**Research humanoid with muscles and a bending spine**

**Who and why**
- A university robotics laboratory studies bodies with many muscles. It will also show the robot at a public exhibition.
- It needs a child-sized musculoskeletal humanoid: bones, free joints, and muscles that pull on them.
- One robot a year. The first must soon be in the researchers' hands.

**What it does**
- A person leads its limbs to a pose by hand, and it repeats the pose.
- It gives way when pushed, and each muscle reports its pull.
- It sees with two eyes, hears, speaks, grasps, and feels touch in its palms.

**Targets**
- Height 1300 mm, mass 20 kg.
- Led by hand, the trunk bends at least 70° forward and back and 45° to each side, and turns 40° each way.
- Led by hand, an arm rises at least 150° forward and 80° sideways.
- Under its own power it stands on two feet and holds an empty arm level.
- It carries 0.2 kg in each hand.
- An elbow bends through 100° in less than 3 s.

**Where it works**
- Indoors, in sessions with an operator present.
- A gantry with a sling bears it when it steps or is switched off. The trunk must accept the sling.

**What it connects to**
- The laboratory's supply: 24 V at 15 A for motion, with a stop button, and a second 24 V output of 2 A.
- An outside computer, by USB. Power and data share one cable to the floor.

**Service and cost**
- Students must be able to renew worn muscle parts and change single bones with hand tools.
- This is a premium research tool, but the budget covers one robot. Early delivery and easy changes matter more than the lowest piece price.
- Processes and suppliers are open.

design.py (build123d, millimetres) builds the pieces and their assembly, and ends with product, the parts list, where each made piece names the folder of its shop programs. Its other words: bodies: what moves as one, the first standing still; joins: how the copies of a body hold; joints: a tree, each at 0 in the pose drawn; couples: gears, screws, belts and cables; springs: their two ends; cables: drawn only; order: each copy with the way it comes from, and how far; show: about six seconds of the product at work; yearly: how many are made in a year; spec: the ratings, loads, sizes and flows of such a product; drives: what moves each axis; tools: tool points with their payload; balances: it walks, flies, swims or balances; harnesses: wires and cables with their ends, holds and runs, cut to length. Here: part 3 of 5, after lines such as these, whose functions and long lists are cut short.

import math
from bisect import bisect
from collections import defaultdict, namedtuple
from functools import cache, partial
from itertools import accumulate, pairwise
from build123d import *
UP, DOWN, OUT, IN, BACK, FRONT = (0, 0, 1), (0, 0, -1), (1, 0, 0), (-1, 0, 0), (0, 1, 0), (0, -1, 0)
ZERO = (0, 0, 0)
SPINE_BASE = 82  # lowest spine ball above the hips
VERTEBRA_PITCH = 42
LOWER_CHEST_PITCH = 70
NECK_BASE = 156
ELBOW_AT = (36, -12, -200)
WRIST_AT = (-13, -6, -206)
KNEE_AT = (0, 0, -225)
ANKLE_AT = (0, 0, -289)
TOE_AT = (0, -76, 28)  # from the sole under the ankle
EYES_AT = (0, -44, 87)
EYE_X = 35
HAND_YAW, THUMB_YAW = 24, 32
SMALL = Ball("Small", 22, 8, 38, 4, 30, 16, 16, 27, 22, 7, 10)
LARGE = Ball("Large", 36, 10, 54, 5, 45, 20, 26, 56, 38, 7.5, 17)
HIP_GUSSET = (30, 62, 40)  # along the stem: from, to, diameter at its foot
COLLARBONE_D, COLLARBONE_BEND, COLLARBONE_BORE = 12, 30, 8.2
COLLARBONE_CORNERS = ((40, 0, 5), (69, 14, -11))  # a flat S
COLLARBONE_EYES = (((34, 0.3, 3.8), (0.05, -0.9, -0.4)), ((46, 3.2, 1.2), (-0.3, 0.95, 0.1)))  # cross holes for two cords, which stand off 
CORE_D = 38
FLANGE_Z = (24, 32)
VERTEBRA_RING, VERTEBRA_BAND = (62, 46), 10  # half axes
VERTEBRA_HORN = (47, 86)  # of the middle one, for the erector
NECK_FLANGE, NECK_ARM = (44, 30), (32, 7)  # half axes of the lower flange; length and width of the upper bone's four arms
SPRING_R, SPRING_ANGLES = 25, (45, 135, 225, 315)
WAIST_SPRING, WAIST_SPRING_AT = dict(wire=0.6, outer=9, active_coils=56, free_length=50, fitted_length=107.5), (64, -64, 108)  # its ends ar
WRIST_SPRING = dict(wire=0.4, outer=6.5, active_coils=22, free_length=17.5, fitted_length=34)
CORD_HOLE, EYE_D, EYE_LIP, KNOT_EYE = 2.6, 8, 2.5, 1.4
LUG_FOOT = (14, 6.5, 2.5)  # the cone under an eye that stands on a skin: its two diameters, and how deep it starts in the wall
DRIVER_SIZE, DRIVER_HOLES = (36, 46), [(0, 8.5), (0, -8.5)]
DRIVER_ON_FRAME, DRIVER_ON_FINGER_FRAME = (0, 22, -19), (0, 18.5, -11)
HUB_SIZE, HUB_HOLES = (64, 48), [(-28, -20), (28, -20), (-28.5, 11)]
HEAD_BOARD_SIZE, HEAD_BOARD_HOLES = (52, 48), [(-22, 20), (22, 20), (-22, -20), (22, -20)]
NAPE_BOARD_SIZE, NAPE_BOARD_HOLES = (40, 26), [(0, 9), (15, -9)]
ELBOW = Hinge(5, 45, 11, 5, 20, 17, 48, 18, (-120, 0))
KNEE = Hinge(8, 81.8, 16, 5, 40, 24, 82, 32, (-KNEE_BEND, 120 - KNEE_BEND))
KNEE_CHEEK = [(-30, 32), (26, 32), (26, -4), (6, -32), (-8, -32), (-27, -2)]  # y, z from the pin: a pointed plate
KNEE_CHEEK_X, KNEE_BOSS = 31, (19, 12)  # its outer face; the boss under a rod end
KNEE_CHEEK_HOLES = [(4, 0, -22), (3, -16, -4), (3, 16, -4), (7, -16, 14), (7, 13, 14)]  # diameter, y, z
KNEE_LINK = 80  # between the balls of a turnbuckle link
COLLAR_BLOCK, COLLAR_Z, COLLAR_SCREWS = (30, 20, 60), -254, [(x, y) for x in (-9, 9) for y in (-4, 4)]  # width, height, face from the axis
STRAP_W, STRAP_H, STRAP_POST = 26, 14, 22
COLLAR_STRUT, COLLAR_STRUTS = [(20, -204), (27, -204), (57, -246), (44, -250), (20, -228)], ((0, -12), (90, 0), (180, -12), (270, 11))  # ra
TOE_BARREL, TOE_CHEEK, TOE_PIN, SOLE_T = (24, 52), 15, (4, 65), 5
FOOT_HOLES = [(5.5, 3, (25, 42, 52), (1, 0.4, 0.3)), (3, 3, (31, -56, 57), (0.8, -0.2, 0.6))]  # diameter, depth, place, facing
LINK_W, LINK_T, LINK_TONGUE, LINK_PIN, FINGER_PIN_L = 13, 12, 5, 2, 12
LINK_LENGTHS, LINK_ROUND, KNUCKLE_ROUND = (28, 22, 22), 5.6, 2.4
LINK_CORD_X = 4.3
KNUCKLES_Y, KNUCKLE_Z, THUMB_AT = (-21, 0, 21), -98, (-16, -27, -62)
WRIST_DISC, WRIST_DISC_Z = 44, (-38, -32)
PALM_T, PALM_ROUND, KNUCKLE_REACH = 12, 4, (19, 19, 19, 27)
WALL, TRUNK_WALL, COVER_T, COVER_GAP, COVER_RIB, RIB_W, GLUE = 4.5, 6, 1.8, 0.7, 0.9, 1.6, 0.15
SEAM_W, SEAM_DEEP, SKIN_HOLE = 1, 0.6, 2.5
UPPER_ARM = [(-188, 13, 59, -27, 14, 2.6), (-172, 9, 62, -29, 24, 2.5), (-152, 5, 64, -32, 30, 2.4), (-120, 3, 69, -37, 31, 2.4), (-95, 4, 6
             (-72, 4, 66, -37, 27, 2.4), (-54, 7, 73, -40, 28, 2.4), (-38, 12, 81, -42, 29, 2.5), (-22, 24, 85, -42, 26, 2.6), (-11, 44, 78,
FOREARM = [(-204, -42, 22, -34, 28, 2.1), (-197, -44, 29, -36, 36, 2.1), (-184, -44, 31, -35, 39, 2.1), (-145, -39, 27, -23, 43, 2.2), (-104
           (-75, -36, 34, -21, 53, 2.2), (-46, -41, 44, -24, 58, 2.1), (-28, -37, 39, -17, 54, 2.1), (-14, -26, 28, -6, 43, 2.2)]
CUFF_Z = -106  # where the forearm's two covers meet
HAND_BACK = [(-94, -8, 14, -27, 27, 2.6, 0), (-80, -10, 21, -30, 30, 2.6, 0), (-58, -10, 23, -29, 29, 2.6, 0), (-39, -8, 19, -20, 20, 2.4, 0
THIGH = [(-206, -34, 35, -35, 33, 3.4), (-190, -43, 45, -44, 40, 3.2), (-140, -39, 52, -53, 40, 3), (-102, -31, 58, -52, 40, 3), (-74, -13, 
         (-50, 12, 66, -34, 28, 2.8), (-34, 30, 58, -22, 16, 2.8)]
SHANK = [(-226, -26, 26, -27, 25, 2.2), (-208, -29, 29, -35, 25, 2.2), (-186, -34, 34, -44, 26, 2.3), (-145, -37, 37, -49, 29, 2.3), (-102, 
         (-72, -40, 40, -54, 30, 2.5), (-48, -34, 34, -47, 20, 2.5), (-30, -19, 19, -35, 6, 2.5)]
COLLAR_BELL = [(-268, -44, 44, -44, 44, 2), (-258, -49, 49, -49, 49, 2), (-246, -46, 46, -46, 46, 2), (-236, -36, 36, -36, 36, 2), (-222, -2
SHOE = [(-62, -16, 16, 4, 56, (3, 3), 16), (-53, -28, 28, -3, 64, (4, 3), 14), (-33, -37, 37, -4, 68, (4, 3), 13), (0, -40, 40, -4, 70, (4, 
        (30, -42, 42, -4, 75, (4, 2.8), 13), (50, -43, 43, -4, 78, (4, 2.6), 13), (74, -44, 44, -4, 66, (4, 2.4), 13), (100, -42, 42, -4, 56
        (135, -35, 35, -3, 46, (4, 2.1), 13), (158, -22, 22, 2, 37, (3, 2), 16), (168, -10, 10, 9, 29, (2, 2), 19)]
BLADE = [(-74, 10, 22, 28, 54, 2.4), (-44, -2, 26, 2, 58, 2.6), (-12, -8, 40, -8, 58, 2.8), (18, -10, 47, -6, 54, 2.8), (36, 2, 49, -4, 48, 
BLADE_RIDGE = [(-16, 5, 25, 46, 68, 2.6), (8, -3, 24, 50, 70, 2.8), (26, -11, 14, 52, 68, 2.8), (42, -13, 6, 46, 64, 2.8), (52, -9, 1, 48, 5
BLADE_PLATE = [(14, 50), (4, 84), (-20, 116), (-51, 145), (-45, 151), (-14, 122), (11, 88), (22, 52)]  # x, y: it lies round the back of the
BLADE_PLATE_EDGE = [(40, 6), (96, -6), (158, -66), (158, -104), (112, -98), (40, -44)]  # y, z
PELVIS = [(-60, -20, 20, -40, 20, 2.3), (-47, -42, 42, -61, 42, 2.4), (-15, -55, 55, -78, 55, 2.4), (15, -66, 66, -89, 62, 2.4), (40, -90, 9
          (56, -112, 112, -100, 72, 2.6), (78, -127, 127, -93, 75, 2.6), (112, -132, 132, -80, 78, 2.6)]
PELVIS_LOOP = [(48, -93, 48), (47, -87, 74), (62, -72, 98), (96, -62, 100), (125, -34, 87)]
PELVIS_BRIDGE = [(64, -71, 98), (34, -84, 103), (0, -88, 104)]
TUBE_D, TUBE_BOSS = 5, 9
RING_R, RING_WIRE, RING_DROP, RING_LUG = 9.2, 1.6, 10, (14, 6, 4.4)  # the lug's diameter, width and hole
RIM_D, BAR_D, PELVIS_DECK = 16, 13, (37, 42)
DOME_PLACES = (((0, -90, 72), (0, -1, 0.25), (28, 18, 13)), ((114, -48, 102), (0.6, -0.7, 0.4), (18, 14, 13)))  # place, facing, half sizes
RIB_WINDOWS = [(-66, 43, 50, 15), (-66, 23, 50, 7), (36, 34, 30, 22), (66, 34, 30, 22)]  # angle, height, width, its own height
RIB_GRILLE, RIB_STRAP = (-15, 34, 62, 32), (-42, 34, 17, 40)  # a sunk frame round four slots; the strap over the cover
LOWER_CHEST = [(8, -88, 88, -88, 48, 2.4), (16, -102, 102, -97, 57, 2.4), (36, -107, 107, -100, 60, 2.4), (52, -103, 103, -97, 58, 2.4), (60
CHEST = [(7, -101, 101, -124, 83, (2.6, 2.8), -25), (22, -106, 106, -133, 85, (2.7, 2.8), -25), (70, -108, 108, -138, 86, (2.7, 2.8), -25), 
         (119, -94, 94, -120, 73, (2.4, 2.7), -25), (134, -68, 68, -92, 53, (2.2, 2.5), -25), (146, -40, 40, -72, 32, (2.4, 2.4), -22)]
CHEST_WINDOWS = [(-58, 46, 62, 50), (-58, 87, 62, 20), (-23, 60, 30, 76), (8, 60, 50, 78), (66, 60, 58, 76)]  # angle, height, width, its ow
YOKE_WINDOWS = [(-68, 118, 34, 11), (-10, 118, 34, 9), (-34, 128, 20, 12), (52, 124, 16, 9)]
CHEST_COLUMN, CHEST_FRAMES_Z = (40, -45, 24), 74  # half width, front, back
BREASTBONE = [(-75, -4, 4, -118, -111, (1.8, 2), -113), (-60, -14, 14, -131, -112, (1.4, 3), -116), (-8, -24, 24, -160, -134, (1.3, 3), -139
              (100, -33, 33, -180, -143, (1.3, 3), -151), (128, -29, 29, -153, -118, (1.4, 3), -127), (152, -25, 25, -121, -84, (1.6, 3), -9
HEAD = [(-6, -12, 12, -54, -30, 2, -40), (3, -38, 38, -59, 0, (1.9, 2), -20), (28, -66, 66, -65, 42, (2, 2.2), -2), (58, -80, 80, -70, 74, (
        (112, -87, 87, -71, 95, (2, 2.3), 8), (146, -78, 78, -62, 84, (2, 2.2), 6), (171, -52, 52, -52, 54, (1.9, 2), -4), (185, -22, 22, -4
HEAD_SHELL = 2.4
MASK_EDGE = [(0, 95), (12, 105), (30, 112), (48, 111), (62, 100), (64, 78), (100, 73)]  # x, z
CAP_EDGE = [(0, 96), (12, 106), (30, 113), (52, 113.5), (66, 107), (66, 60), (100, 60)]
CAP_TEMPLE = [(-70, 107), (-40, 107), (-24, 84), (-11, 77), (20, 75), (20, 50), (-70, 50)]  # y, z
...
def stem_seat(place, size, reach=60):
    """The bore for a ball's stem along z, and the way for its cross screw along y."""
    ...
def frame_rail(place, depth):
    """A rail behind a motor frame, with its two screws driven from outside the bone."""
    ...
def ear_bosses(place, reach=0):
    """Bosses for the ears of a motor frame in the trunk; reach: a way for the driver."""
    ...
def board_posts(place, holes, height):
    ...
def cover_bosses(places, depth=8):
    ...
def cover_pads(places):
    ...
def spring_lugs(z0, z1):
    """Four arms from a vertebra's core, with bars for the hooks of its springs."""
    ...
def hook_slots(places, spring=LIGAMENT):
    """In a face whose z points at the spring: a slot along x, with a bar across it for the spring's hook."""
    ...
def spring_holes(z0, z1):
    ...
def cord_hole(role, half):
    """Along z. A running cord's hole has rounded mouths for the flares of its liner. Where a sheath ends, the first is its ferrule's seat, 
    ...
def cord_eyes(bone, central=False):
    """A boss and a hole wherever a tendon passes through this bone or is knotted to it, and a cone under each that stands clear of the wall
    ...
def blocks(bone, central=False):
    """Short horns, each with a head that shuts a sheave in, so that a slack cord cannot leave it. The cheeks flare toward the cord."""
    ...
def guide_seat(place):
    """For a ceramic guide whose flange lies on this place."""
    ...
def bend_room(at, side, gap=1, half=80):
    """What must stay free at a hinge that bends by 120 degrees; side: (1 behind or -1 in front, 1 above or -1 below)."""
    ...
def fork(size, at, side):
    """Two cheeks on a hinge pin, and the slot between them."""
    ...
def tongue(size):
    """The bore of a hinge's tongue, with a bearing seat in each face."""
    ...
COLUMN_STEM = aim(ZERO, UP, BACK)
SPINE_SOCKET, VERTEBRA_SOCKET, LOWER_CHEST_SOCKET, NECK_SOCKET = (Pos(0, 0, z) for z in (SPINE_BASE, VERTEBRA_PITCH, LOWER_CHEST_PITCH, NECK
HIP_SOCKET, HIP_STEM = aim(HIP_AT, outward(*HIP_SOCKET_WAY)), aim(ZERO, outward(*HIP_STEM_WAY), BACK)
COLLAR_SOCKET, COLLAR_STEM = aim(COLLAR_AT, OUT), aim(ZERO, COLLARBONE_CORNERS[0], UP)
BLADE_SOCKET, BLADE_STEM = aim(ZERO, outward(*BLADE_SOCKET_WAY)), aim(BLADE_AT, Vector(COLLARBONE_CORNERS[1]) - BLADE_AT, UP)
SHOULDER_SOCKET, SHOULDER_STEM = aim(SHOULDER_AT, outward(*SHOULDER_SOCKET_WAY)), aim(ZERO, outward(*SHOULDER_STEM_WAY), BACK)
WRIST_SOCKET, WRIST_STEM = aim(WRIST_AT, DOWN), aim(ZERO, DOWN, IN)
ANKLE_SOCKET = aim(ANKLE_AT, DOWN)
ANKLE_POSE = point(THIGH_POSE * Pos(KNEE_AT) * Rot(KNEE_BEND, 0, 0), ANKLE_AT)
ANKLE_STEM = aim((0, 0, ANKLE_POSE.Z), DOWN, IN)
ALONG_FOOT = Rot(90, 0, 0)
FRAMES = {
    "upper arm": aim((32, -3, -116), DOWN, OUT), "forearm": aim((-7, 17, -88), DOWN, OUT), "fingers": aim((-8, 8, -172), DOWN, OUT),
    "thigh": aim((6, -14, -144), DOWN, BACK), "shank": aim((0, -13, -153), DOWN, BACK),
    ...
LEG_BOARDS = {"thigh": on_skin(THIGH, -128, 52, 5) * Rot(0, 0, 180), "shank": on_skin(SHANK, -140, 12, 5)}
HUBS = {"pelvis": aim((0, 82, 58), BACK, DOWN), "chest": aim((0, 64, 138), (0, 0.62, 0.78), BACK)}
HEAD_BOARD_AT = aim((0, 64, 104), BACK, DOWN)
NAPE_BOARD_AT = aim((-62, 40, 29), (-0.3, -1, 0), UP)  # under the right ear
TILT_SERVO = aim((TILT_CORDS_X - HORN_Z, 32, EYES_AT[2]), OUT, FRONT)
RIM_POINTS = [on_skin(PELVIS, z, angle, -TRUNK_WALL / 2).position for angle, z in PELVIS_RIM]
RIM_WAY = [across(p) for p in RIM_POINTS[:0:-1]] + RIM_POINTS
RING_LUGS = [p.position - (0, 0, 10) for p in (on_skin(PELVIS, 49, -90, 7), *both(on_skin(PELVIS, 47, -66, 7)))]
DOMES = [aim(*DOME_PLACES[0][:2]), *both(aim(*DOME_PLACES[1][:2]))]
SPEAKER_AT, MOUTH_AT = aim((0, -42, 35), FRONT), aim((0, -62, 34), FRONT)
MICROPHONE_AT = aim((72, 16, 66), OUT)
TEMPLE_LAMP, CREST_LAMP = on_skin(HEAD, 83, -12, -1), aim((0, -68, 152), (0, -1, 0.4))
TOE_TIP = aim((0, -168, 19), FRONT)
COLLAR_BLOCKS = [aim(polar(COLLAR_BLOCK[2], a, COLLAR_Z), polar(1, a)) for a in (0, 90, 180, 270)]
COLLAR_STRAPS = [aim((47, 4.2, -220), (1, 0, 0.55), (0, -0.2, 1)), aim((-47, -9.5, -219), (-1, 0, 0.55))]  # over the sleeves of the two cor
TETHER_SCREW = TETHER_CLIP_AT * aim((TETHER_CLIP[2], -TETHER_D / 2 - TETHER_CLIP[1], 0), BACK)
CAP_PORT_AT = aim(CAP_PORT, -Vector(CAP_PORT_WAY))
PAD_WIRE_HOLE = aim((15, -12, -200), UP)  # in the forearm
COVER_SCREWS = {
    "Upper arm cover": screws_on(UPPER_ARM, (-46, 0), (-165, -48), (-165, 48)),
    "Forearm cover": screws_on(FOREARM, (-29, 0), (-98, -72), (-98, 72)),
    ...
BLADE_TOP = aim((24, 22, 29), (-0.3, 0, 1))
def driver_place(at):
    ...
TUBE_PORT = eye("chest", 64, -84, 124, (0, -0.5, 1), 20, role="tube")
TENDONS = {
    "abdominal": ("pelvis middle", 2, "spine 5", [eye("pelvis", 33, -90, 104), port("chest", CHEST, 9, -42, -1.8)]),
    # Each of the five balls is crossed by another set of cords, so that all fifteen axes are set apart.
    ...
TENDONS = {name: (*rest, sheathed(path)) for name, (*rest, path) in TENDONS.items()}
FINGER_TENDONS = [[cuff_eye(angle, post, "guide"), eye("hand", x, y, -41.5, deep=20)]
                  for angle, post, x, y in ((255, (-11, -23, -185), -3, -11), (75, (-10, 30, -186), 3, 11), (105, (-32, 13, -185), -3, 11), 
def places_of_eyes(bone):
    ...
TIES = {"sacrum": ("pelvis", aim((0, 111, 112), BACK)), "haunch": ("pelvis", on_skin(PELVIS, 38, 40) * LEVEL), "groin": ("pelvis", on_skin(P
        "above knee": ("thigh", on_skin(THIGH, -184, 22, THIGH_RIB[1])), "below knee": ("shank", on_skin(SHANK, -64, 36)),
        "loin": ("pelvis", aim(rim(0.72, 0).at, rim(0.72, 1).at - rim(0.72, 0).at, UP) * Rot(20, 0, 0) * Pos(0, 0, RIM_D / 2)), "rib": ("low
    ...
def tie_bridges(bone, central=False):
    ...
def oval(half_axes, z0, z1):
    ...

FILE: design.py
def make_vertebra(k):
    """The three differ in the eyes for their cords."""
    a, b = VERTEBRA_RING
    with BuildPart() as vertebra:
        add(oval((a, b), *FLANGE_Z))
        add(oval((a - VERTEBRA_BAND, b - VERTEBRA_BAND), 0, VERTEBRA_PITCH), mode=Mode.SUBTRACT)
        with BuildSketch(Plane.XY.offset(FLANGE_Z[0])):
            for angle in (45, -45):
                Rectangle(94, 11, rotation=angle)
        extrude(amount=FLANGE_Z[1] - FLANGE_Z[0])
        add(peg(CORE_D, SMALL.boss_from, VERTEBRA_PITCH))
        if k == 2:
            x, y = VERTEBRA_HORN
            add([prism(Plane.XY, [(side * u, v) for u, v in ((18, 39), (44, 26), (x + 3, y), (x - 3, y))], *FLANGE_Z) for side in (1, -1)])
        features(socket(VERTEBRA_SOCKET, SMALL), stem_seat(COLUMN_STEM, SMALL), spring_holes(*FLANGE_Z), cord_eyes(f"vertebra {k}", central=True))
    return vertebra.part


def make_neck_bone():
    with BuildPart() as bone:
        add(oval(NECK_FLANGE, *FLANGE_Z))
        fillet(bone.edges().filter_by(GeomType.ELLIPSE), 2)
        middle = sum(FLANGE_Z) / 2
        add(peg(100, middle - 0.6, middle + 0.6).cut(oval([half - 0.8 for half in NECK_FLANGE], *FLANGE_Z)), mode=Mode.SUBTRACT)  # a groove round the flange
        add(peg(CORE_D, SMALL.boss_from, VERTEBRA_PITCH))
        features(socket(VERTEBRA_SOCKET, SMALL), stem_seat(COLUMN_STEM, SMALL), spring_holes(*FLANGE_Z), ([], cord_eyes("neck", central=True)[1]))
    return bone.part


def make_upper_neck_bone():
    """A plain column, with a slim arm for each spring."""
    length, width = NECK_ARM
    with BuildPart() as bone:
        add(peg(CORE_D, SMALL.boss_from, VERTEBRA_PITCH))
        with BuildSketch(Plane.XY.offset(FLANGE_Z[0])):
            for angle in SPRING_ANGLES[:2]:
                SlotOverall(2 * length, width, rotation=angle)
        extrude(amount=FLANGE_Z[1] - FLANGE_Z[0])
        features(socket(VERTEBRA_SOCKET, SMALL), stem_seat(COLUMN_STEM, SMALL), spring_holes(*FLANGE_Z), cord_eyes("upper neck", central=True))
    return bone.part


def waist_lugs(z, height):
    """Posts with a bar for the hook of each long spring at the waist."""
    spots = both(Pos(*WAIST_SPRING_AT[:2], z) * Rot(180 * (height > 0), 0, 0))
    return [peg(13, -abs(height), 0, p) for p in spots], hook_slots(spots, WAIST_SPRING)[1]


def make_pelvis():
    wings, hips = both(FRAMES["pelvis wing"]), both(HIP_SOCKET)
    with BuildPart() as pelvis:
        add(skin(PELVIS))
        inside = skin(PELVIS, -TRUNK_WALL)
        add([inside & slab(-150, 150, -150, 150, -53, PELVIS_DECK[0]), inside & slab(-150, 150, -150, 150, PELVIS_DECK[1], 150)], mode=Mode.SUBTRACT)
        edge = [(p.Y, p.Z) for p in RIM_POINTS[1:]]
        add(prism(Plane.YZ, [(-120, edge[0][1]), *edge, (120, edge[-1][1]), (120, 150), (-120, 150)], -150, 150), mode=Mode.SUBTRACT)
        add([prism(Plane.XZ, [(-28, -36), (28, -36), (48, 14), (40, 33), (-40, 33), (-48, 14)], 35, 120, 6),  # under the cover
             prism(Plane.XZ, [(-26, -30), (26, -30), (36, 24), (-36, 24)], -100, -30, 8),
             prism(Plane.XY, [(-30, -80), (30, -80), (30, -22.2), (-30, -22.2)], 30, 50, 4)], mode=Mode.SUBTRACT)
        add([window(p, 34, 22, 16, 8) for p in both(on_skin(PELVIS, 72, 22), on_skin(PELVIS, 72, 52))], mode=Mode.SUBTRACT)
        add(skin(PELVIS, -TRUNK_WALL / 2) & slab(-80, 80, -24, -18, -56, PELVIS_DECK[0] + 1))  # the web between the hips
        add(peg(CORE_D, PELVIS_DECK[0], SPINE_BASE))
        add(bar(RIM_D, RIM_WAY))
        for bend in (PELVIS_LOOP, [across(p) for p in PELVIS_LOOP]):
            add(bar(BAR_D, bend))
        add(bar(BAR_D - 2, PELVIS_BRIDGE + [across(p) for p in PELVIS_BRIDGE[-2::-1]]))
        add([peg(SKIN_HOLE, 3, 8, p) for p in both(aim((15, *PELVIS_BRIDGE[-1][1:]), FRONT))], mode=Mode.SUBTRACT)
        sizes = [DOME_PLACES[0][2], DOME_PLACES[1][2], DOME_PLACES[1][2]]
        domes = ([oval((a + 2, b + 2), -5, 0).moved(p) for p, (a, b, _) in zip(DOMES, sizes)] + [slab(-9, 9, -24, 32, -7, -1, DOMES[0])],
                 [oval((a + 0.3, b + 0.3), 0, 20).moved(p) for p, (a, b, _) in zip(DOMES, sizes)])
        lugs, (lug_d, lug_w, lug_hole) = [aim(p, OUT) for p in RING_LUGS], RING_LUG
        face, tie = TETHER_SCREW.position, TIES["sacrum"][1]
        grips = ([prism(Plane.YZ, [(59, 25), (62, 36), (76, 31), (face.Y, face.Z + 7), (face.Y, face.Z - 7), (face.Y - 12, face.Z - 7)], face.X - 7, face.X + 7, 2),  # for the tether's clip
                  prism(Plane.YZ, [(72, 92), (72, 103), (100, 119), (tie.position.Y, 119), (tie.position.Y, 105), (100, 103)], -6, 6, 2)], [peg(ST39.pilot, -12, 1, TETHER_SCREW)])  # and the spine's tie
        features(socket(SPINE_SOCKET, SMALL), *(socket(p, LARGE) for p in hips), spring_lugs(SPINE_BASE - 18, SPINE_BASE - 10), domes,
                 *(ear_bosses(p) for p in wings), ear_bosses(FRAMES["pelvis middle"]), board_posts(HUBS["pelvis"], HUB_HOLES, 22),
                 waist_lugs(WAIST_SPRING_AT[2], -12), cover_bosses(COVER_SCREWS["Pelvis cover"]), cord_eyes("pelvis", central=True), tie_bridges("pelvis", central=True),
                 grips, blocks("pelvis", central=True), ([prism(Plane(p), [(-lug_d / 2, -lug_d / 2), (lug_d / 2, -lug_d / 2), (lug_d / 2, lug_d), (-lug_d / 2, lug_d)], -lug_w / 2, lug_w / 2, 6) for p in lugs], [peg(lug_hole, -lug_w, lug_w, p) for p in lugs]))
    return pelvis.part


def make_dome(size):
    a, b, high = size
    rows = [(high * math.sin(t), -a * math.cos(t), a * math.cos(t), -b * math.cos(t), b * math.cos(t), 2) for t in map(math.radians, (0, 25, 50, 70, 82))]
    with BuildPart() as dome:
        add(skin(rows))
        add(skin([(z * 0.8 - 0.5, *(v * 0.84 for v in r), n) for z, *r, n in rows]), mode=Mode.SUBTRACT)
    return dome.part


def make_front_dome():
    return make_dome(DOME_PLACES[0][2])


def make_side_dome():
    return make_dome(DOME_PLACES[1][2])


def make_pelvis_cover():
    with BuildPart() as cover:
        cover_shell(PELVIS, prism(Plane.XZ, [(-30, -50), (30, -50), (41, -16), (68, 14), (68, 34), (-68, 34), (-68, 14), (-41, -16)], 38, 130, 8))
        add(prism(Plane.YZ, [(-61, -12), (-53, 0), (-38, 10), (-30, 10), (-30, -12)], -80, 80), mode=Mode.SUBTRACT)  # blunts its slanted edges
        features(cover_pads(COVER_SCREWS["Pelvis cover"]))
    return cover.part


def make_lower_chest():
    with BuildPart() as chest:
        add(skin(LOWER_CHEST))
        add(skin(LOWER_CHEST, -TRUNK_WALL) & slab(-150, 150, -150, 150, 12, 53), mode=Mode.SUBTRACT)
        add([prism(Plane.XY, [(-84, -72), (84, -72), (84, 32), (-84, 32)], 40, 70, 16), peg(68, 0, 20)], mode=Mode.SUBTRACT)
        add([window(p, w, h, 14) for a, z, w, h in RIB_WINDOWS for p in both(on_skin(LOWER_CHEST, z, a))], mode=Mode.SUBTRACT)
        angle, z, width, height = RIB_GRILLE
        for grille in both(on_skin(LOWER_CHEST, z, angle)):
            add(window(grille, width, height, 16, 5).cut(skin(LOWER_CHEST, -2.5)), mode=Mode.SUBTRACT)
            add([window(grille * Pos(13 * (k - 1.5), 0), 10, height - 10, 16, 2) for k in range(4)], mode=Mode.SUBTRACT)
        add([skin(LOWER_CHEST, -TRUNK_WALL / 2) & slab(-7, 7, -150, 150, 17, 52), peg(CORE_D, SMALL.boss_from, LOWER_CHEST_PITCH)])
        features(socket(LOWER_CHEST_SOCKET, SMALL), stem_seat(COLUMN_STEM, SMALL, 70), spring_lugs(*FLANGE_Z), spring_lugs(LOWER_CHEST_PITCH - 18, LOWER_CHEST_PITCH - 10),
                 *(ear_bosses(p) for p in both(FRAMES["lower chest"])), waist_lugs(WAIST_SPRING_AT[2] + WAIST_SPRING["fitted_length"] - SPINE_BASE - 3 * VERTEBRA_PITCH, 6),
                 cover_bosses(both(*COVER_SCREWS["Rib cover"], *(p * Pos(0, 0, -COVER_GAP - COVER_T) for p in COVER_SCREWS["Rib strap"]))), cord_eyes("lower chest", central=True), tie_bridges("lower chest", central=True))
    return chest.part


@cache
def make_left_rib_cover():
    with BuildPart() as cover:
        cover_shell(LOWER_CHEST, prism(Plane.YZ, [(-130, 14), (18, 14), (18, 54), (-130, 54)], 0.4, 130, 5),
                    [pane(on_skin(LOWER_CHEST, 34, a), w, 30, 4) for a, w in ((-61, 36), (-15, 56))])
        features(cover_pads(COVER_SCREWS["Rib cover"]), ([], [peg(ST22.free, -5, 1, p) for p in COVER_SCREWS["Rib strap"]]))
    return cover.part


@cache
def make_left_rib_strap():
    angle, z, width, height = RIB_STRAP
    place, under = on_skin(LOWER_CHEST, z, angle), COVER_GAP + COVER_T + 0.05
    with BuildPart() as strap:
        add(skin(LOWER_CHEST, under + PAD_T + 1) & window(place, width, height - 4, 8, 1.5))
        add([skin(LOWER_CHEST, under), window(place, SEAM_W, height + 4, 8, 0).cut(skin(LOWER_CHEST, under + PAD_T))], mode=Mode.SUBTRACT)
        features(([], cover_pads(COVER_SCREWS["Rib strap"])[1]))
    return strap.part


def make_chest():
    half, front, back = CHEST_COLUMN
    with BuildPart() as chest:
        add(skin(CHEST))
        add(skin([(-12, *CHEST[0][1:]), *CHEST], -TRUNK_WALL) & slab(-150, 150, -150, 150, 0, 140), mode=Mode.SUBTRACT)
        add(slab(-45, 45, 60, 76.4, 0, 30), mode=Mode.SUBTRACT)  # room for the back motors' boards to slide in
        add([window(p, w, h, 26, 6) for a, z, w, h in CHEST_WINDOWS for p in both(on_skin(CHEST, z, a))], mode=Mode.SUBTRACT)
        add([window(p, w, h, 12) for a, z, w, h in YOKE_WINDOWS for p in both(on_skin(CHEST, z, a))], mode=Mode.SUBTRACT)
        with BuildSketch(Plane.XY.offset(FLANGE_Z[0])):  # the column that carries the motors
            with Locations((0, (front + back) / 2)):
                Rectangle(2 * half, back - front)
                Rectangle(2 * half - 10, back - front - 10, mode=Mode.SUBTRACT)
            with Locations((0, front + 2.5), (0, back - 2.5)):
                Rectangle(126, 5)
        extrude(amount=64)
        webs = [slab(0, 150, -3, 3, FLANGE_Z[0], 44, Pos(x * 60, y) * Rot(0, 0, a)) for x, y, a in ((1, front + 2, -40), (-1, front + 2, 220), (1, back - 2, 35), (-1, back - 2, 145))]
        add([web & skin(CHEST, -TRUNK_WALL / 2) for web in webs])
        add([slab(-half, half, front, back, FLANGE_Z[0], FLANGE_Z[1]), peg(CORE_D, SMALL.boss_from, FLANGE_Z[1]), peg(30, 30, NECK_BASE - 12),
             prism(Plane.YZ, [(-77, 138), (-40, 138), (-40, 166), (-77, 172)], -17, 17, 4)])  # floor, core, post, and the block for the collarbones
        frames = [p for name in ("chest front", "chest side", "chest back") for p in both(FRAMES[name])]
        reach = [peg(6, 5, 70, p * driver_place(DRIVER_ON_FRAME) * Pos(hole)) for p in both(FRAMES["chest front"]) for hole in DRIVER_HOLES]  # for a screwdriver
        ports, half_port = both(aim(TUBE_PORT.at, TUBE_PORT.along)), TUBE_PORT.deep / 2
        tubes = [cone(TUBE_BOSS + 2.5, TUBE_BOSS - 0.5, -4, half_port, p) for p in ports], [peg(TUBE_D + 0.2, -half_port - 4, half_port + 1, p) for p in ports]
        covers = [p for name in ("Chest cover", "Flank cover", "Yoke cover") for p in both(*COVER_SCREWS[name])]
        features(socket(NECK_SOCKET, SMALL), *(socket(p, SMALL, 24) for p in both(COLLAR_SOCKET)), stem_seat(COLUMN_STEM, SMALL, 100), spring_holes(*FLANGE_Z),
                 spring_holes(NECK_BASE - 18, NECK_BASE - 10), *(ear_bosses(p, 100) for p in frames), board_posts(HUBS["chest"], HUB_HOLES, 14), cover_bosses(covers),
                 ([], [peg(ST29.pilot, -12, 1, p) for p in COVER_SCREWS["Breastbone"]] + reach), tubes, cord_eyes("chest", central=True), tie_bridges("chest", central=True))
    return chest.part


def make_chest_cover(name, plan, z0, z1, ribs=()):
    with BuildPart() as cover:
        cover_shell(CHEST, prism(Plane.XY, plan, z0, z1), ribs)
        features(cover_pads(COVER_SCREWS[name]))
        add([peg(12, -20, 20, p) for p in places_of_eyes("chest") if z0 - 6 < p.position.Z < z1 + 6 and p.position.Y < 42], mode=Mode.SUBTRACT)
    return cover.part


@cache
def make_left_chest_cover():
    return make_chest_cover("Chest cover", [(29, -160), (130, -160), (130, -64), (29, -64)], 8, 112,
                            [window(on_skin(CHEST, 60, -36), 9, 92, 10, 1), pane(on_skin(CHEST, 46, -57), 54, 46), pane(on_skin(CHEST, 86, -56), 50, 22)])


@cache
def make_left_flank_cover():
    return make_chest_cover("Flank cover", [(60, -63), (130, -63), (130, 34), (60, 34)], 8, 112, [pane(on_skin(CHEST, 60, 8), 46, 72)])


@cache
def make_left_yoke_cover():
    return make_chest_cover("Yoke cover", [(26, -140), (120, -140), (120, -24), (47, -24), (47, -82), (36, -92), (26, -92)], 116, 137, hoops(119.5, 132))


def make_breastbone():
    with BuildPart() as bone:
        add(skin(BREASTBONE))
        add([skin(CHEST, COVER_GAP + COVER_T + 0.6), slab(-50, 50, -77, -30, 130, 200)], mode=Mode.SUBTRACT)
        seam = [slab(-50, 50, -200, back, z - SEAM_W / 2, z + SEAM_W / 2) for z, back in ((144, -100), (98, -151))]  # under its head, and across its peak
        add([groove.cut(skin(BREASTBONE).moved(Pos(0, 2 * SEAM_DEEP, 0))) for groove in seam], mode=Mode.SUBTRACT)
        add([hole for p in COVER_SCREWS["Breastbone"] for hole in (peg(ST29.free, -1, 6, p), peg(6.2, 3, 60, p))], mode=Mode.SUBTRACT)
    return bone.part


# ======== Shoulder girdle and arm ========

def collarbone_corners():
    return [point(COLLAR_STEM, (0, 0, SMALL.boss_from)), *map(Vector, COLLARBONE_CORNERS), point(BLADE_STEM, (0, 0, SMALL.boss_from))]


@cache
def make_left_collarbone():
    """A rod with two bends, bored at each end for a ball's stem."""
    deep = SMALL.stem_end + 0.3
    with BuildPart() as bone:
        with BuildLine() as path:
            FilletPolyline(*collarbone_corners(), radius=COLLARBONE_BEND)
        with BuildSketch(Plane(COLLAR_STEM * Pos(0, 0, SMALL.boss_from))) as rod:
            Circle(COLLARBONE_D / 2)
        sweep(rod.sketch, path.line)
        add([hole for p in (COLLAR_STEM, BLADE_STEM) for hole in (peg(COLLARBONE_BORE, 0, deep, p), cone(COLLARBONE_BORE, 0, deep, deep + 0.3 * COLLARBONE_BORE, p),
                                                                 peg(3.3, -COLLARBONE_D, COLLARBONE_D, p * aim((0, 0, SMALL.cross), BACK)))], mode=Mode.SUBTRACT)
        add([peg(KNOT_EYE, -COLLARBONE_D, COLLARBONE_D, aim(*hole)) for hole in COLLARBONE_EYES], mode=Mode.SUBTRACT)
    return bone.part


@cache
def make_left_blade():
    with BuildPart() as blade:
        add(skin(BLADE))
        add(slab(-80, 80, -80, 80, 0, 60, BLADE_TOP), mode=Mode.SUBTRACT)
        add([skin(BLADE_RIDGE), prism(Plane.XY, BLADE_PLATE, -110, 10, 2) & prism(Plane.YZ, BLADE_PLATE_EDGE, -80, 40, 8)])
        add([peg(140, 0, 60, SHOULDER_SOCKET), peg(SMALL.ring + 14, 0, 40, BLADE_SOCKET)], mode=Mode.SUBTRACT)
        add([peg(SKIN_HOLE, -4, 2, on_skin(BLADE, z, angle)) for z, angle in ((-22, -100), (-6, -72))], mode=Mode.SUBTRACT)
        tube = [cone(TUBE_BOSS + 4, TUBE_BOSS, -20, 7, CAP_PORT_AT)], [peg(TUBE_D + 0.2, 0.5, 8, CAP_PORT_AT)]  # the blue tube's socket, over the sheath's ferrule
        features(socket(SHOULDER_SOCKET, LARGE), socket(BLADE_SOCKET, SMALL), cover_bosses(COVER_SCREWS["Blade cap"], 11), tube, blocks("blade"), cord_eyes("blade"))
    return blade.part


@cache
def make_left_blade_cap():
    with BuildPart() as cap:
        add(skin(BLADE) & slab(-80, 80, -80, 80, 0.3, 60, BLADE_TOP))
        add(skin(BLADE, -COVER_T), mode=Mode.SUBTRACT)
        screw = COVER_SCREWS["Blade cap"][0]
        add(peg(8, 0, 20, screw) & skin(BLADE, -COVER_T / 2))
        add(cone(TUBE_BOSS + 8, TUBE_BOSS + 4.5, -3, 5, CAP_PORT_AT).cut(skin(BLADE, -COVER_T / 2)))  # a collar round the tube's socket
        add([peg(ST22.free, -1, 4, screw), peg(5, PAD_T, 30, screw), peg(8.6, -12, 0, screw), cone(TUBE_BOSS + 6.2, TUBE_BOSS + 0.6, -30, 8, CAP_PORT_AT),
             *(peg(9, -10, 30, p) for p in places_of_eyes("blade") if p.position.Z > 24 and p.position.Y > 24)], mode=Mode.SUBTRACT)
    return cap.part


def hollow(rows, z0, z1, wall=WALL):
    """Starts a bone in the open BuildPart: its skin, hollow from z0 to z1."""
    add(skin(rows))
    add(skin(rows, -wall) & slab(-150, 150, -150, 150, z0, z1), mode=Mode.SUBTRACT)


def within(rows, feature):
    """The feature, with its bosses cut back to the middle of the wall."""
    return [piece for solid in feature[0] for piece in solid.intersect(skin(rows, -WALL / 2)).solids()], feature[1]


@cache
def make_left_upper_arm():
    with BuildPart() as bone:
        hollow(UPPER_ARM, -170, -32)
        cap_seam = slab(56, 150, -150, 150, -SEAM_W / 2, SEAM_W / 2, Pos(0, 0, -26)).cut(skin(UPPER_ARM).moved(Pos(-2 * SEAM_DEEP, 0, 0)))
        add([cap_seam, *(peg(SKIN_HOLE, -8, 2, on_skin(UPPER_ARM, z, angle)) for z, angle in ((-104, -152), (-134, -144)))], mode=Mode.SUBTRACT)
        add(prism(Plane.YZ, [(-50, -158), (50, -158), (50, -54), (-50, -54)], 45, 100, 8), mode=Mode.SUBTRACT)  # under the cover
        add([bend_room(ELBOW_AT, (-1, 1)), window(on_skin(UPPER_ARM, -126, 128), 12, 22, 7)], mode=Mode.SUBTRACT)  # and a way for two buses and their plugs
        features(fork(ELBOW, ELBOW_AT, -1), stem_seat(SHOULDER_STEM, LARGE), within(UPPER_ARM, frame_rail(FRAMES["upper arm"], 12)), blocks("upper arm"),
                 cover_bosses(COVER_SCREWS["Upper arm cover"]), cord_eyes("upper arm"), tie_bridges("upper arm"))
    return bone.part


@cache
def make_left_upper_arm_cover():
    with BuildPart() as cover:
        cover_shell(UPPER_ARM, prism(Plane.YZ, [(-60, -172), (60, -172), (60, -34), (-60, -46)], 41, 100, 4), [*hoops(-66, -104, -136), pane(aim((64, -4, -116), OUT), 44, 84)])
        features(cover_pads(COVER_SCREWS["Upper arm cover"]))
        add(peg(LUG_FOOT[0] + 2, -12, 8, aim((knot := TENDONS["pectoralis"][3][-1]).at, knot.at - knot.foot)), mode=Mode.SUBTRACT)
    return cover.part


@cache
def make_left_forearm():
    half, pin = ELBOW.tongue_w / 2, aim(ZERO, OUT)
    with BuildPart() as bone:
        hollow(FOREARM, -197, -20)
        add([*seams(FOREARM, -53, CUFF_Z), window(on_skin(FOREARM, -193, -92), 7, 1.6, 1.5, 0.6)], mode=Mode.SUBTRACT)
        add(skin(FOREARM, -WALL / 2) & bend_room(ZERO, (-1, -1), gap=8))
        add([prism(Plane.YZ, [(-60, z0), (70, z0), (70, z1), (-60, z1)], 9, 100, 6) for z0, z1 in ((-186, -36),)], mode=Mode.SUBTRACT)  # under the covers
        add([bend_room(ZERO, (-1, -1), gap=4), peg(2 * ELBOW.cheek_r + 1.6, -60, 60, pin), window(on_skin(FOREARM, -66, 140), 8, 15, 7)], mode=Mode.SUBTRACT)
        add([peg(2 * ELBOW.tongue_r, -half, half, pin), prism(Plane.YZ, [(0, 0), (-10, -21), (26, -21), (22, -14)], -half, half)])
        posts = [(aim(e.at, -e.along), e.deep / 2) for e, _ in FINGER_TENDONS]  # for the guides of the finger cords
        guides = [guide_seat(p * Pos(0, 0, h)) for p, h in posts] + [([peg(8, -h, h - 1, p)], [cord_hole("run", h - 1).moved(p * Pos(0, 0, -1)) & peg(20, -h - 5, h - 4, p)]) for p, h in posts]
        holes = [], [peg(4, -6, 6, PAD_WIRE_HOLE), *(peg(SKIN_HOLE, -8, 2, on_skin(FOREARM, z, angle)) for z, angle in ((-48, -128), (-140, -112)))]
        features(tongue(ELBOW), socket(WRIST_SOCKET, SMALL), *guides, holes, within(FOREARM, frame_rail(FRAMES["forearm"], 14)), within(FOREARM, frame_rail(FRAMES["fingers"], 20)),
                 cover_bosses(COVER_SCREWS["Forearm cover"] + COVER_SCREWS["Cuff cover"]), cord_eyes("forearm"), tie_bridges("forearm"),
                 hook_slots([p * Rot(180, 0, 90) for p in wrist_springs(Pos(WRIST_AT) * Rot(0, 0, HAND_YAW), 2)], WRIST_SPRING))
    return bone.part


def make_forearm_cover(name, z0, z1, ribs):
    with BuildPart() as cover:
        cover_shell(FOREARM, prism(Plane.XZ, [(1, z0), (70, z0), (70, z1), (1, z1)], -80, 60, 3), ribs)
        add(bend_room(ZERO, (-1, -1), gap=6), mode=Mode.SUBTRACT)
        features(cover_pads(COVER_SCREWS[name]))
    return cover.part


@cache
def make_left_forearm_cover():
    return make_forearm_cover("Forearm cover", CUFF_Z + 0.2, -22, [*hoops(-44, -78), pane(aim((40, 17, -72), OUT), 42, 48, 10)])


@cache
def make_left_cuff_cover():
    return make_forearm_cover("Cuff cover", -200, CUFF_Z - 0.2, [*hoops(-142, -172), pane(aim((29, 9, -152), OUT), 40, 70, 4)])


# ======== Hand ========

def wrist_springs(place, z):
    return [place * Rot(0, 0, angle) * Pos(23, 0, z) for angle in (0, 180)]


def knuckle(place):
    """The fork that a finger's link turns in; the link hangs along -z and bends about y. Its back is the stop for the straight finger."""
    pin, half = place * aim(ZERO, BACK), LINK_TONGUE / 2 + 0.3
    cheeks = peg(LINK_T, -LINK_W / 2, LINK_W / 2, pin)
    return ([cheeks.fillet(KNUCKLE_ROUND, cheeks.edges().filter_by(GeomType.CIRCLE)), peg(LINK_T - 0.6, -LINK_T / 2 - 0.3, 0, place) & slab(1.5, LINK_T, -LINK_W, LINK_W, -LINK_T, 0, place)],
            [slab(-8, 8, -half, half, -8, 5, place), peg(LINK_PIN, -LINK_W / 2 - 1, LINK_W / 2 + 1, pin)])


def cord_ways(z0, z1, place=Location()):
    return [], [peg(1.6, z0, z1, place * Pos(x, 0)) for x in (-LINK_CORD_X, LINK_CORD_X)]


KNUCKLES = [Pos(0, y, KNUCKLE_Z) for y in KNUCKLES_Y] + [Pos(THUMB_AT) * Rot(0, 0, THUMB_YAW) * Rot(0, 90, 0) * Rot(0, 0, 180)]


@cache
def make_left_palm():
    half = PALM_T / 2
    with BuildPart() as palm:
        add(peg(WRIST_DISC, *WRIST_DISC_Z))
        fillet(palm.edges().filter_by(GeomType.CIRCLE), 1.2)
        plate = prism(Plane.YZ, [(-13, -33), (13, -33), (31, -56), (29, KNUCKLE_Z + 7), (-29, KNUCKLE_Z + 7), (-31, -56)], -half, half, 9)
        add(plate.fillet(PALM_ROUND, [edge for face in plate.faces().filter_by(Axis.X) for edge in face.edges()]))
        add(prism(Plane.YZ, [(-13, -51), (13, -51), (24, -62), (24, -81), (-24, -81), (-24, -71), (-15, -71)], -half - 1, half + 1, 2), mode=Mode.SUBTRACT)
        roots = [prism(Plane(p), [(x * (half - 0.1), y * (LINK_W / 2 - 0.1)) for x, y in ((-1, -1), (1, -1), (1, 1), (-1, 1))], 0, length, LINK_ROUND) for p, length in zip(KNUCKLES, (11, 11, 11, 17))]
        springs = wrist_springs(Location(), WRIST_DISC_Z[0])
        features(stem_seat(WRIST_STEM, SMALL, 12), ([peg(SMALL.boss, -33, -28), *roots, *(peg(10.5, 0, 6, p) for p in springs)], []), hook_slots([p * Pos(0, 0, 6) * Rot(0, 0, 90) for p in springs], WRIST_SPRING),
                 *map(knuckle, KNUCKLES), *(cord_ways(3, reach + 2, p) for p, reach in zip(KNUCKLES, KNUCKLE_REACH)), ([], [peg(ST22.pilot, -8, 1, p) for p in COVER_SCREWS["Hand cover"]]), ([], cord_eyes("hand")[1]))
    return palm.part


@cache
def make_left_hand_cover():
    with BuildPart() as cover:
        add(skin(HAND_BACK) & slab(PALM_T / 2, 40, -40, 40, -90.5, -39.5))
        add(skin(HAND_BACK, -COVER_T) & slab(0, 40, -40, 40, -88.7, -41.3), mode=Mode.SUBTRACT)
        screws = COVER_SCREWS["Hand cover"]
        add([peg(7.5, 0, 30, p) & skin(HAND_BACK, -COVER_T / 2) for p in screws])
        add([hole for p in screws for hole in (peg(ST22.free, -1, 4, p), peg(4.8, PAD_T, 30, p))], mode=Mode.SUBTRACT)
    return cover.part


def make_finger_link(length, tip=False):
    root = LINK_T / 2 + 0.5
    with BuildPart() as link:
        with BuildSketch(Plane.XY.offset(-root)) as section:
            Rectangle(LINK_T, LINK_W)
            fillet(section.vertices().group_by(Axis.X)[-1], LINK_ROUND)
            fillet(section.vertices().group_by(Axis.X)[0], KNUCKLE_ROUND if tip else LINK_ROUND)  # the tip keeps a flat for its pad
        extrude(amount=root - length)
        if tip:
            add(prism(Plane.YZ, [(-7, 9), (-7, -length - 0.2), (7, -length - 0.2), (7, 9)], -LINK_T, LINK_T, 6) & prism(Plane.XZ, [(-16, 9), (-16, -length - 0.1), (6.5, -length - 0.1), (6.5, 9)], -LINK_W, LINK_W, 8), mode=Mode.INTERSECT)
        add(prism(Plane.XZ, [(-3.3, 3.6), (3.3, 3.6), (3.3, -root - 1), (-3.3, -root - 1)], -LINK_TONGUE / 2, LINK_TONGUE / 2, 2.5))
        features(cord_ways(4 - length if tip else -length - 1, -root + 1), ([], [peg(LINK_PIN + 0.3, -4, 4, aim(ZERO, BACK))]), *([] if tip else [knuckle(Pos(0, 0, -length))]))
    return link.part


def make_first_link():
    return make_finger_link(LINK_LENGTHS[0])


def make_middle_link():
    return make_finger_link(LINK_LENGTHS[1])


def make_tip_link():
    return make_finger_link(LINK_LENGTHS[2], tip=True)

# ======== Leg ========

@cache
def make_left_thigh():
    (rib_w, proud), half, pin = THIGH_RIB, KNEE.tongue_w / 2 + 0.5, aim(KNEE_AT, OUT)
    with BuildPart() as bone:
        hollow(THIGH, -192, -52, TRUNK_WALL)
        ribs = [slab(-70, 70, -70, 14, z - rib_w / 2, z + rib_w / 2) for z in THIGH_RUNGS] + [slab(x - 2, x + 2, -70, -25, THIGH_RUNGS[-1], THIGH_RUNGS[0]) for x in THIGH_RAILS]
        add((skin(THIGH, proud) & ribs[0].fuse(*ribs[1:])).cut(skin(THIGH, -2)))
        add([window(on_skin(THIGH, z, angle), w, h) for angle, heights, w, h in THIGH_WINDOWS for z in heights], mode=Mode.SUBTRACT)
        add(prism(Plane.XZ, [(-16, -180), (28, -180), (28, -88), (-16, -88)], -70, -12, 6), mode=Mode.SUBTRACT)  # the motors go in from behind
        add([prism(Plane.YZ, KNEE_CHEEK, x, x + KNEE_CHEEK_X - half, 7).moved(Pos(KNEE_AT)) for x in (half, -KNEE_CHEEK_X)])
        add([bend_room(KNEE_AT, (1, 1)) & slab(-half, half, -200, 200, -300, 100), bend_room(KNEE_AT, (1, 1)).cut(peg(2 * KNEE.cheek_r, -90, 90, pin)), peg(2 * KNEE.tongue_r + 2, -half, half, pin),
             *(peg(d, -50, 50, aim(Vector(KNEE_AT) + (0, y, z), OUT)) for d, y, z in KNEE_CHEEK_HOLES)], mode=Mode.SUBTRACT)
        add(cone(LARGE.boss - 1, HIP_GUSSET[2], *HIP_GUSSET[:2], HIP_STEM) & slab(-10, 58, -30, 30, -56, 0))  # the neck widens into the bone, and its stem reaches in past the skin
        axle = [cone(*KNEE_BOSS, KNEE_CHEEK_X - 1, KNEE.width / 2, p) for p in both(pin)], [peg(KNEE.pin, -60, 60, pin)]
        features(axle, stem_seat(HIP_STEM, LARGE), within(THIGH, frame_rail(FRAMES["thigh"], 22)), board_posts(LEG_BOARDS["thigh"], DRIVER_HOLES, 10),
                 blocks("thigh"), cord_eyes("thigh"), tie_bridges("thigh"))
    return bone.part


KNEE_LINK_SCREWS = both(aim((KNEE.width / 2, 0, -KNEE_LINK), OUT))


@cache
def make_left_shank():
    half, pin = KNEE.tongue_w / 2, aim(ZERO, OUT)
    with BuildPart() as bone:
        hollow(SHANK, -212, -50, TRUNK_WALL)
        add([prism(Plane.XZ, [(-21.5, -186), (21.5, -186), (21.5, -92), (-21.5, -92)], -70, -4, 5),  # the motors go in from behind
             *(window(on_skin(SHANK, z, angle), w, h) for angle, heights, w, h in SHANK_WINDOWS for z in heights)], mode=Mode.SUBTRACT)
        add([bend_room(ZERO, (1, -1)), peg(2 * KNEE.cheek_r + 2, -60, 60, pin)], mode=Mode.SUBTRACT)
        add([peg(2 * KNEE.tongue_r, -half, half, pin), prism(Plane.YZ, [(0, 0), (-22, -8), (-36, -46), (14, -46), (12, -24)], -half, half)])
        add(skin(COLLAR_BELL))
        add(seams(COLLAR_BELL, -238, -243, -248, width=1.6), mode=Mode.SUBTRACT)
        add([window(on_skin(COLLAR_BELL, -240, a), 15, 11, 7) for a in (45, 135, 225, 315)], mode=Mode.SUBTRACT)
        add([prism(Plane.XZ, COLLAR_STRUT, -offset - 2, 2 - offset).moved(Rot(0, 0, angle)) for angle, offset in COLLAR_STRUTS])
        add([window(p * Pos(0, 0, -8), *COLLAR_BLOCK[:2], 12) for p in COLLAR_BLOCKS] + [peg(LARGE.ring, ANKLE_AT[2] + 1, -260)])
        add([peg(ST22.pilot, -4.2, 1, p * Pos(spot)) for p in COLLAR_BLOCKS for spot in COLLAR_SCREWS], mode=Mode.SUBTRACT)
        posts = [p * Pos(x, 0) for p in COLLAR_STRAPS for x, _ in COLLAR_SCREWS[::2]]
        straps = [slab(-3, 3, -STRAP_H / 2, STRAP_H / 2, -STRAP_POST, 0, p) for p in posts], [peg(ST22.pilot, -4.2, 1, p * Pos(spot)) for p in COLLAR_STRAPS for spot in COLLAR_SCREWS]
        links = [cone(12, 7, -2, 0, p) for p in KNEE_LINK_SCREWS] + [peg(12, -15, -2, p) for p in KNEE_LINK_SCREWS], [peg(ST39.pilot, -13.5, 1, p) for p in KNEE_LINK_SCREWS]
        features(tongue(KNEE), socket(ANKLE_SOCKET, LARGE), within(SHANK, frame_rail(FRAMES["shank"], 18)), board_posts(LEG_BOARDS["shank"], DRIVER_HOLES, 10), links, straps,
                 cover_bosses(COVER_SCREWS["Knee cover"]), blocks("shank"), cord_eyes("shank"), tie_bridges("shank"))
    return bone.part


def make_collar_plate():
    """The cover of a block on the ankle's collar."""
    with BuildPart() as plate:
        with BuildSketch():
            RectangleRounded(COLLAR_BLOCK[0], COLLAR_BLOCK[1] - 3, 3)
            SlotOverall(7, 2, rotation=90, mode=Mode.SUBTRACT)
            with Locations(*COLLAR_SCREWS):
                Circle(ST22.free / 2, mode=Mode.SUBTRACT)
        extrude(amount=PAD_T)
    return plate.part


def make_collar_strap():
    with BuildPart() as strap:
        with BuildSketch():
            RectangleRounded(STRAP_W, STRAP_H, 2)
            with Locations(*COLLAR_SCREWS):
                Circle(ST22.free / 2, mode=Mode.SUBTRACT)
        extrude(amount=PAD_T)
    return strap.part


def make_knee_cover():
    with BuildPart() as cover:
        cover_shell(SHANK, prism(Plane.XZ, [(-16, -36), (16, -36), (36, -62), (36, -124), (-36, -124), (-36, -62)], 38, 80, 6))
        features(cover_pads(COVER_SCREWS["Knee cover"]))
    return cover.part


def make_shin_patch():
    with BuildPart() as patch:
        add(skin(SHANK, 1.6) & prism(Plane.YZ, [(-36, -194), (2, -194), (2, -127), (-36, -127)], -60, -10, 2))
        add(skin(SHANK, GLUE), mode=Mode.SUBTRACT)
        add([peg(2.4, -2, 4, on_skin(SHANK, z, angle)) for z in (-133, -151, -170, -188) for angle in (168, 190, 212)], mode=Mode.SUBTRACT)
    return patch.part


def shoe(grow=0):
    return skin(SHOE, grow).moved(ALONG_FOOT)


def sole_seam():
    """The groove between sole and upper."""
    return slab(-60, 60, -150, 54, SOLE_T, SOLE_T + 1).cut(shoe(-0.8))


def toe_sector(start, end, x0, x1):
    """A wedge about the toe's hinge, by angles up from straight ahead."""
    corners = [(0, 0), *((-150 * math.cos(math.radians(a)), 150 * math.sin(math.radians(a))) for a in (start, (2 * start + end) / 3, (start + 2 * end) / 3, end))]
    return prism(Plane.YZ, corners, x0, x1).moved(Pos(TOE_AT))


def make_foot():
    radius, width = TOE_BARREL
    pin = aim(TOE_AT, OUT)
    with BuildPart() as foot:
        add(shoe() & slab(-60, 60, -100, 80, 0, 100))
        add(sole_seam(), mode=Mode.SUBTRACT)
        add([shoe(-7) & prism(Plane.YZ, [(-46, 8), (52, 8), (52, 56), (-26, 56), (-26, 100), (-46, 100)], -60, 60), peg(62, 30, 100), slab(-60, 60, -30, 80, 61, 100)], mode=Mode.SUBTRACT)
        add([toe_sector(-98, 102, -60, 60), *(peg(2 * TOE_CHEEK + 1.2, width / 2, 60, p) for p in both(pin))], mode=Mode.SUBTRACT)
        add([peg(2 * radius, -width / 2, width / 2, pin), peg(LARGE.boss + 6, 4, 40), window(aim((0, 60, 35), BACK), 42, 40, 10, 3)])
        add([window(p, 13, 22, 14) for p in both(aim((42, -34, 50), OUT))], mode=Mode.SUBTRACT)
        arches = [peg(56, -3.5, 6, p) for p in both(aim((42, -22, -2), (1, 0.05, -0.12)))]
        add([*arches, *(peg(d, -deep, 8, p) for d, deep, at, way in FOOT_HOLES for p in both(aim(at, way)))], mode=Mode.SUBTRACT)
        add([prism(Plane.YZ, [(-40, 8.5), (-40, 17), (-92, 3.4), (-92, 2), (-66, 2)], x - 1.5, x + 1.5) for x in (8, -8)], mode=Mode.SUBTRACT)  # ways for the toe's cord
        features(stem_seat(ANKLE_STEM, LARGE), blocks("foot"), cord_eyes("foot", central=True), ([], [peg(TOE_PIN[0], -60, 60, pin), peg(6.6, 20, 60, aim((0, 0, ANKLE_POSE.Z - LARGE.cross), OUT))]))
    return foot.part


def make_toe():
    radius, width = TOE_BARREL
    pin = aim(TOE_AT, OUT)
    with BuildPart() as toe:
        add(shoe() & slab(-60, 60, -200, -55, 0, 100))
        add(sole_seam(), mode=Mode.SUBTRACT)
        add([toe_sector(58, 272, -60, 60), peg(2 * radius + 1.2, -width / 2 - 0.4, width / 2 + 0.4, pin), shoe(-7) & slab(-26, 26, -152, -80, 8, 100)], mode=Mode.SUBTRACT)
        add([peg(2 * TOE_CHEEK, width / 2 + 0.4, 42, p) for p in both(pin)])
        recesses = [cone(13, 27, TOE_PIN[1] / 2 - 0.5, 44, p) for p in both(pin)]
        add([slab(x - 1.5, x + 1.5, -110, -70, 2, 10) for x in (8, -8)], mode=Mode.SUBTRACT)
        laces = [peg(3, 40, 70, Pos(x, y)) for x in (-9, 9) for y in (-104, -113)]
        features(cord_eyes("toe"), ([], [peg(TOE_PIN[0] + 0.3, -60, 60, pin), peg(14.2, -3, 5, TOE_TIP), *recesses, *laces]))
    return toe.part


def make_toe_tip():
    with BuildPart() as tip:
        add(peg(14, -3, 1.5))
        fillet(tip.edges().group_by(Axis.Z)[-1], 1.2)
    return tip.part


# ======== Head ========

def head_shell(region):
    add(skin(HEAD).intersect(region))
    add(skin(HEAD, -HEAD_SHELL), mode=Mode.SUBTRACT)


def mirrored_edge(half):
    return [(-x, z) for x, z in half[:0:-1]] + half


def eye_places():
    return [Pos(EYES_AT) * Pos(x, 0, 0) for x in (EYE_X, -EYE_X)]


def make_face():
    with BuildPart() as face:
        head_shell(prism(Plane.XZ, [*mirrored_edge(MASK_EDGE), (100, -20), (-100, -20)], -6.5, 100))
        lines = [window(MOUTH_AT * Pos(0, 0.8), 52, 2.6, 20, 1.2), prism(Plane.XZ, mirrored_edge([(0, 86), (11, 98)]) + mirrored_edge([(0, 87.4), (10.2, 98.6)])[::-1], 50, 90)]
        add([line.cut(skin(HEAD, -SEAM_DEEP)) for line in lines], mode=Mode.SUBTRACT)  # the corners of the mouth, and a V over the nose
        turn, lid, start, end = EYELID
        lids = both(eye_places()[0] * aim(ZERO, polar(1, turn - 90)))
        add([sphere(12, aim((0, -71, 64), FRONT)), *(peg(lid, start, end, p) for p in lids)])  # nose and eyelids
        add([prism(Plane.YZ, [(-34, -20), (-34, -2), (-24, 6), (-12, 22), (7, 44), (30, 44), (30, -20)], -100, 100), window(MOUTH_AT, 38, 4.5, 20, 1),
             *(peg(EYE_OPENING, 0, 50, p) for p in lids), *(sphere(EYEBALL_D + 1.6, p) for p in lids)], mode=Mode.SUBTRACT)
        features(cover_pads(COVER_SCREWS["Face"]))
    return face.part


def make_skull_front():
    with BuildPart() as cap:
        head_shell(prism(Plane.XZ, [*mirrored_edge(CAP_EDGE), (100, 200), (-100, 200)], -20, 100))
        bead = prism(Plane.YZ, [*((y - CAP_BEAD, z) for y, z in CAP_SEAM), (100, 200), (100, 40)], -100, 100) & slab(-100, 100, -100, 10, 116, 200)
        add((skin(HEAD, COVER_RIB) & bead).cut(skin(HEAD, -HEAD_SHELL / 2)))
        add(prism(Plane.YZ, [*((y - 0.3, z) for y, z in CAP_SEAM), (100, 200), (100, 40)], -100, 100), mode=Mode.SUBTRACT)
        add([prism(Plane.YZ, CAP_TEMPLE, x, x + 50) for x in (50, -100)], mode=Mode.SUBTRACT)
        features(cover_pads(COVER_SCREWS["Skull front"]), ([], [peg(6, -14, 20, p) for p in (*both(TEMPLE_LAMP), CREST_LAMP)]))
    return cap.part


def make_skull_back():
    with BuildPart() as cap:
        head_shell(prism(Plane.YZ, [*((y + 0.3, z) for y, z in CAP_SEAM), (120, 200), (120, 40)], -100, 100))
        add(Solid.make_cone(130, 10, 66, Plane((0, 5, 31))), mode=Mode.SUBTRACT)  # the lower edge stands square to the shell
        features(cover_pads(COVER_SCREWS["Skull back"]), ([], [peg(4, 0, 30, p) for p in both(MICROPHONE_AT)]))
    return cap.part


def make_crest():
    with BuildPart() as crest:
        add([skin(CREST), cone(11, 8.5, -2, 5, CREST_LAMP)])
        add([skin(HEAD, GLUE), peg(5.1, -12, 20, CREST_LAMP), peg(6, -12, 1, CREST_LAMP)], mode=Mode.SUBTRACT)
    return crest.part


@cache
def make_left_brow():
    with BuildPart() as brow:
        spots = [(Plane(on_skin(HEAD, z, angle)), half) for angle, z, half in BROW]
        add(Solid.make_loft([Wire.make_ellipse(half + 0.2, 1.6 + half / 2, Plane(p.origin, x_dir=p.y_dir, z_dir=p.x_dir)) for p, half in spots]))
        add(skin(HEAD, GLUE), mode=Mode.SUBTRACT)
    return brow.part


def faceted(corners, place, *levels):
    """A solid through copies of an outline in a place's xz; each level is a y, and the scale of the outline there."""
    middle = sum((Vector(x, 0, z) for x, z in corners), Vector()) / len(corners)
    faces = [Face(Wire.make_polygon([middle + (Vector(x, 0, z) - middle) * share + (0, y, 0) for x, z in corners])) for y, share in levels]
    return Solid.make_loft([face.fillet_2d(EAR_CORNER * share, face.vertices()).outer_wire() for face, (_, share) in zip(faces, levels)], ruled=True).moved(place)


@cache
def make_left_ear():
    place = Pos(EAR_AT_HEAD) * Rot(0, 0, EAR_TURN)
    with BuildPart() as ear:
        add(faceted(EAR, place, (-EAR_T / 2, 0.95), (1.5 - EAR_T / 2, 1), (0, 1), (EAR_T / 2, 0.84)))
        add(faceted(EAR_HOLLOW, place, (-EAR_T / 2 - 1, 1.06), (EAR_DEEP - EAR_T / 2, 0.62)), mode=Mode.SUBTRACT)
        add(skin(HEAD, GLUE), mode=Mode.SUBTRACT)
        screws = [COVER_SCREWS[name][0] for name in ("Face", "Skull front")]  # the screws of face and skull hold it too
        add([peg(10, *EAR_PAD, p) for p in screws])
        add([peg(4, 0, 40, MICROPHONE_AT), peg(8, -6, 12, TEMPLE_LAMP), *(hole for p in screws for hole in (peg(8.6, -4, EAR_PAD[0], p), peg(ST22.free, 0, 8, p), peg(5, EAR_PAD[1], 50, p)))], mode=Mode.SUBTRACT)
    return ear.part


def servo_seat(place):
    return ([slab(-23.5, 13, -8.5, 8.5, -7.5, 0, place)], [slab(-17, 6.4, -6.4, 6.4, -20, 12, place), *(peg(ST22.pilot, -9, 1, place * p) for p in SERVO_SCREWS)])


def make_head_frame():
    inner = skin(HEAD, -HEAD_SHELL - 1)
    pivot = aim(EYES_AT, OUT)
    with BuildPart() as frame:
        add(oval(NECK_FLANGE, *FLANGE_Z))
        add(peg(CORE_D, SMALL.boss_from, 36))
        keel = prism(Plane.YZ, [(6, 30), (24, 30), (56, 62), (56, 140), (76, 150), (60, 200), (-80, 200), (-80, 138), (8, 138), (8, 60)], -4, 4)
        sides = [prism(Plane.YZ, [(-8, 54), (32, 54), (36, 100), (-8, 100)], x, x + 30, 5) for x in (68, -98)]
        brow = slab(-27, 27, -90, -10, 112, 178) & inner
        add([*(inner & part for part in (keel, *sides, slab(-90, 90, 20, 30, 54, 64))), brow.cut(skin(HEAD, -HEAD_SHELL - 5)), slab(-26, 26, 54, 59, 68, 128), slab(-23, 10, -24, -8, -5, 0, TILT_SERVO)])
        add([peg(22, -5, 5, aim((0, 30, 130), OUT)), peg(20, -5, 5, aim((0, 0, 156), OUT)), slab(-5, 5, 23, 41, 64.5, 101)], mode=Mode.SUBTRACT)
        add([prism(Plane(NAPE_BOARD_AT), [(-4, 5), (12, -13), (19, -13), (19, 34), (7, 34), (-4, 14)], -8, -3, 2), slab(7, 19, 27, 34, -8, 14, NAPE_BOARD_AT)])  # a hanger for the nape's board
        post = [slab(-4.5, 4.5, -4.5, 56, -YOKE_POST, YOKE_POST, pivot)], [peg(LINK_PIN, -9, 9, pivot)]
        speaker = [peg(32, -4, 0, SPEAKER_AT), slab(-8, 8, -40, -24, 24, 30)], [peg(28.2, -1.1, 1, SPEAKER_AT), peg(24.5, -8, 0, SPEAKER_AT)]
        screws = [p for name in ("Face", "Skull front", "Skull back") for p in COVER_SCREWS[name]]
        features(stem_seat(COLUMN_STEM, SMALL), spring_holes(*FLANGE_Z), ([], cord_eyes("head", central=True)[1]), post, speaker, servo_seat(TILT_SERVO), tie_bridges("head"),
                 board_posts(HEAD_BOARD_AT, HEAD_BOARD_HOLES, 8), board_posts(NAPE_BOARD_AT, NAPE_BOARD_HOLES, 7.5), cover_bosses(screws), ([], [peg(6.2, -10, 12, p) for p in both(MICROPHONE_AT)] + [peg(8, -20, 5, p) for p in both(TEMPLE_LAMP)] + [peg(8, -12, 5, CREST_LAMP), peg(12, -20, -7, CREST_LAMP)]))
    return frame.part
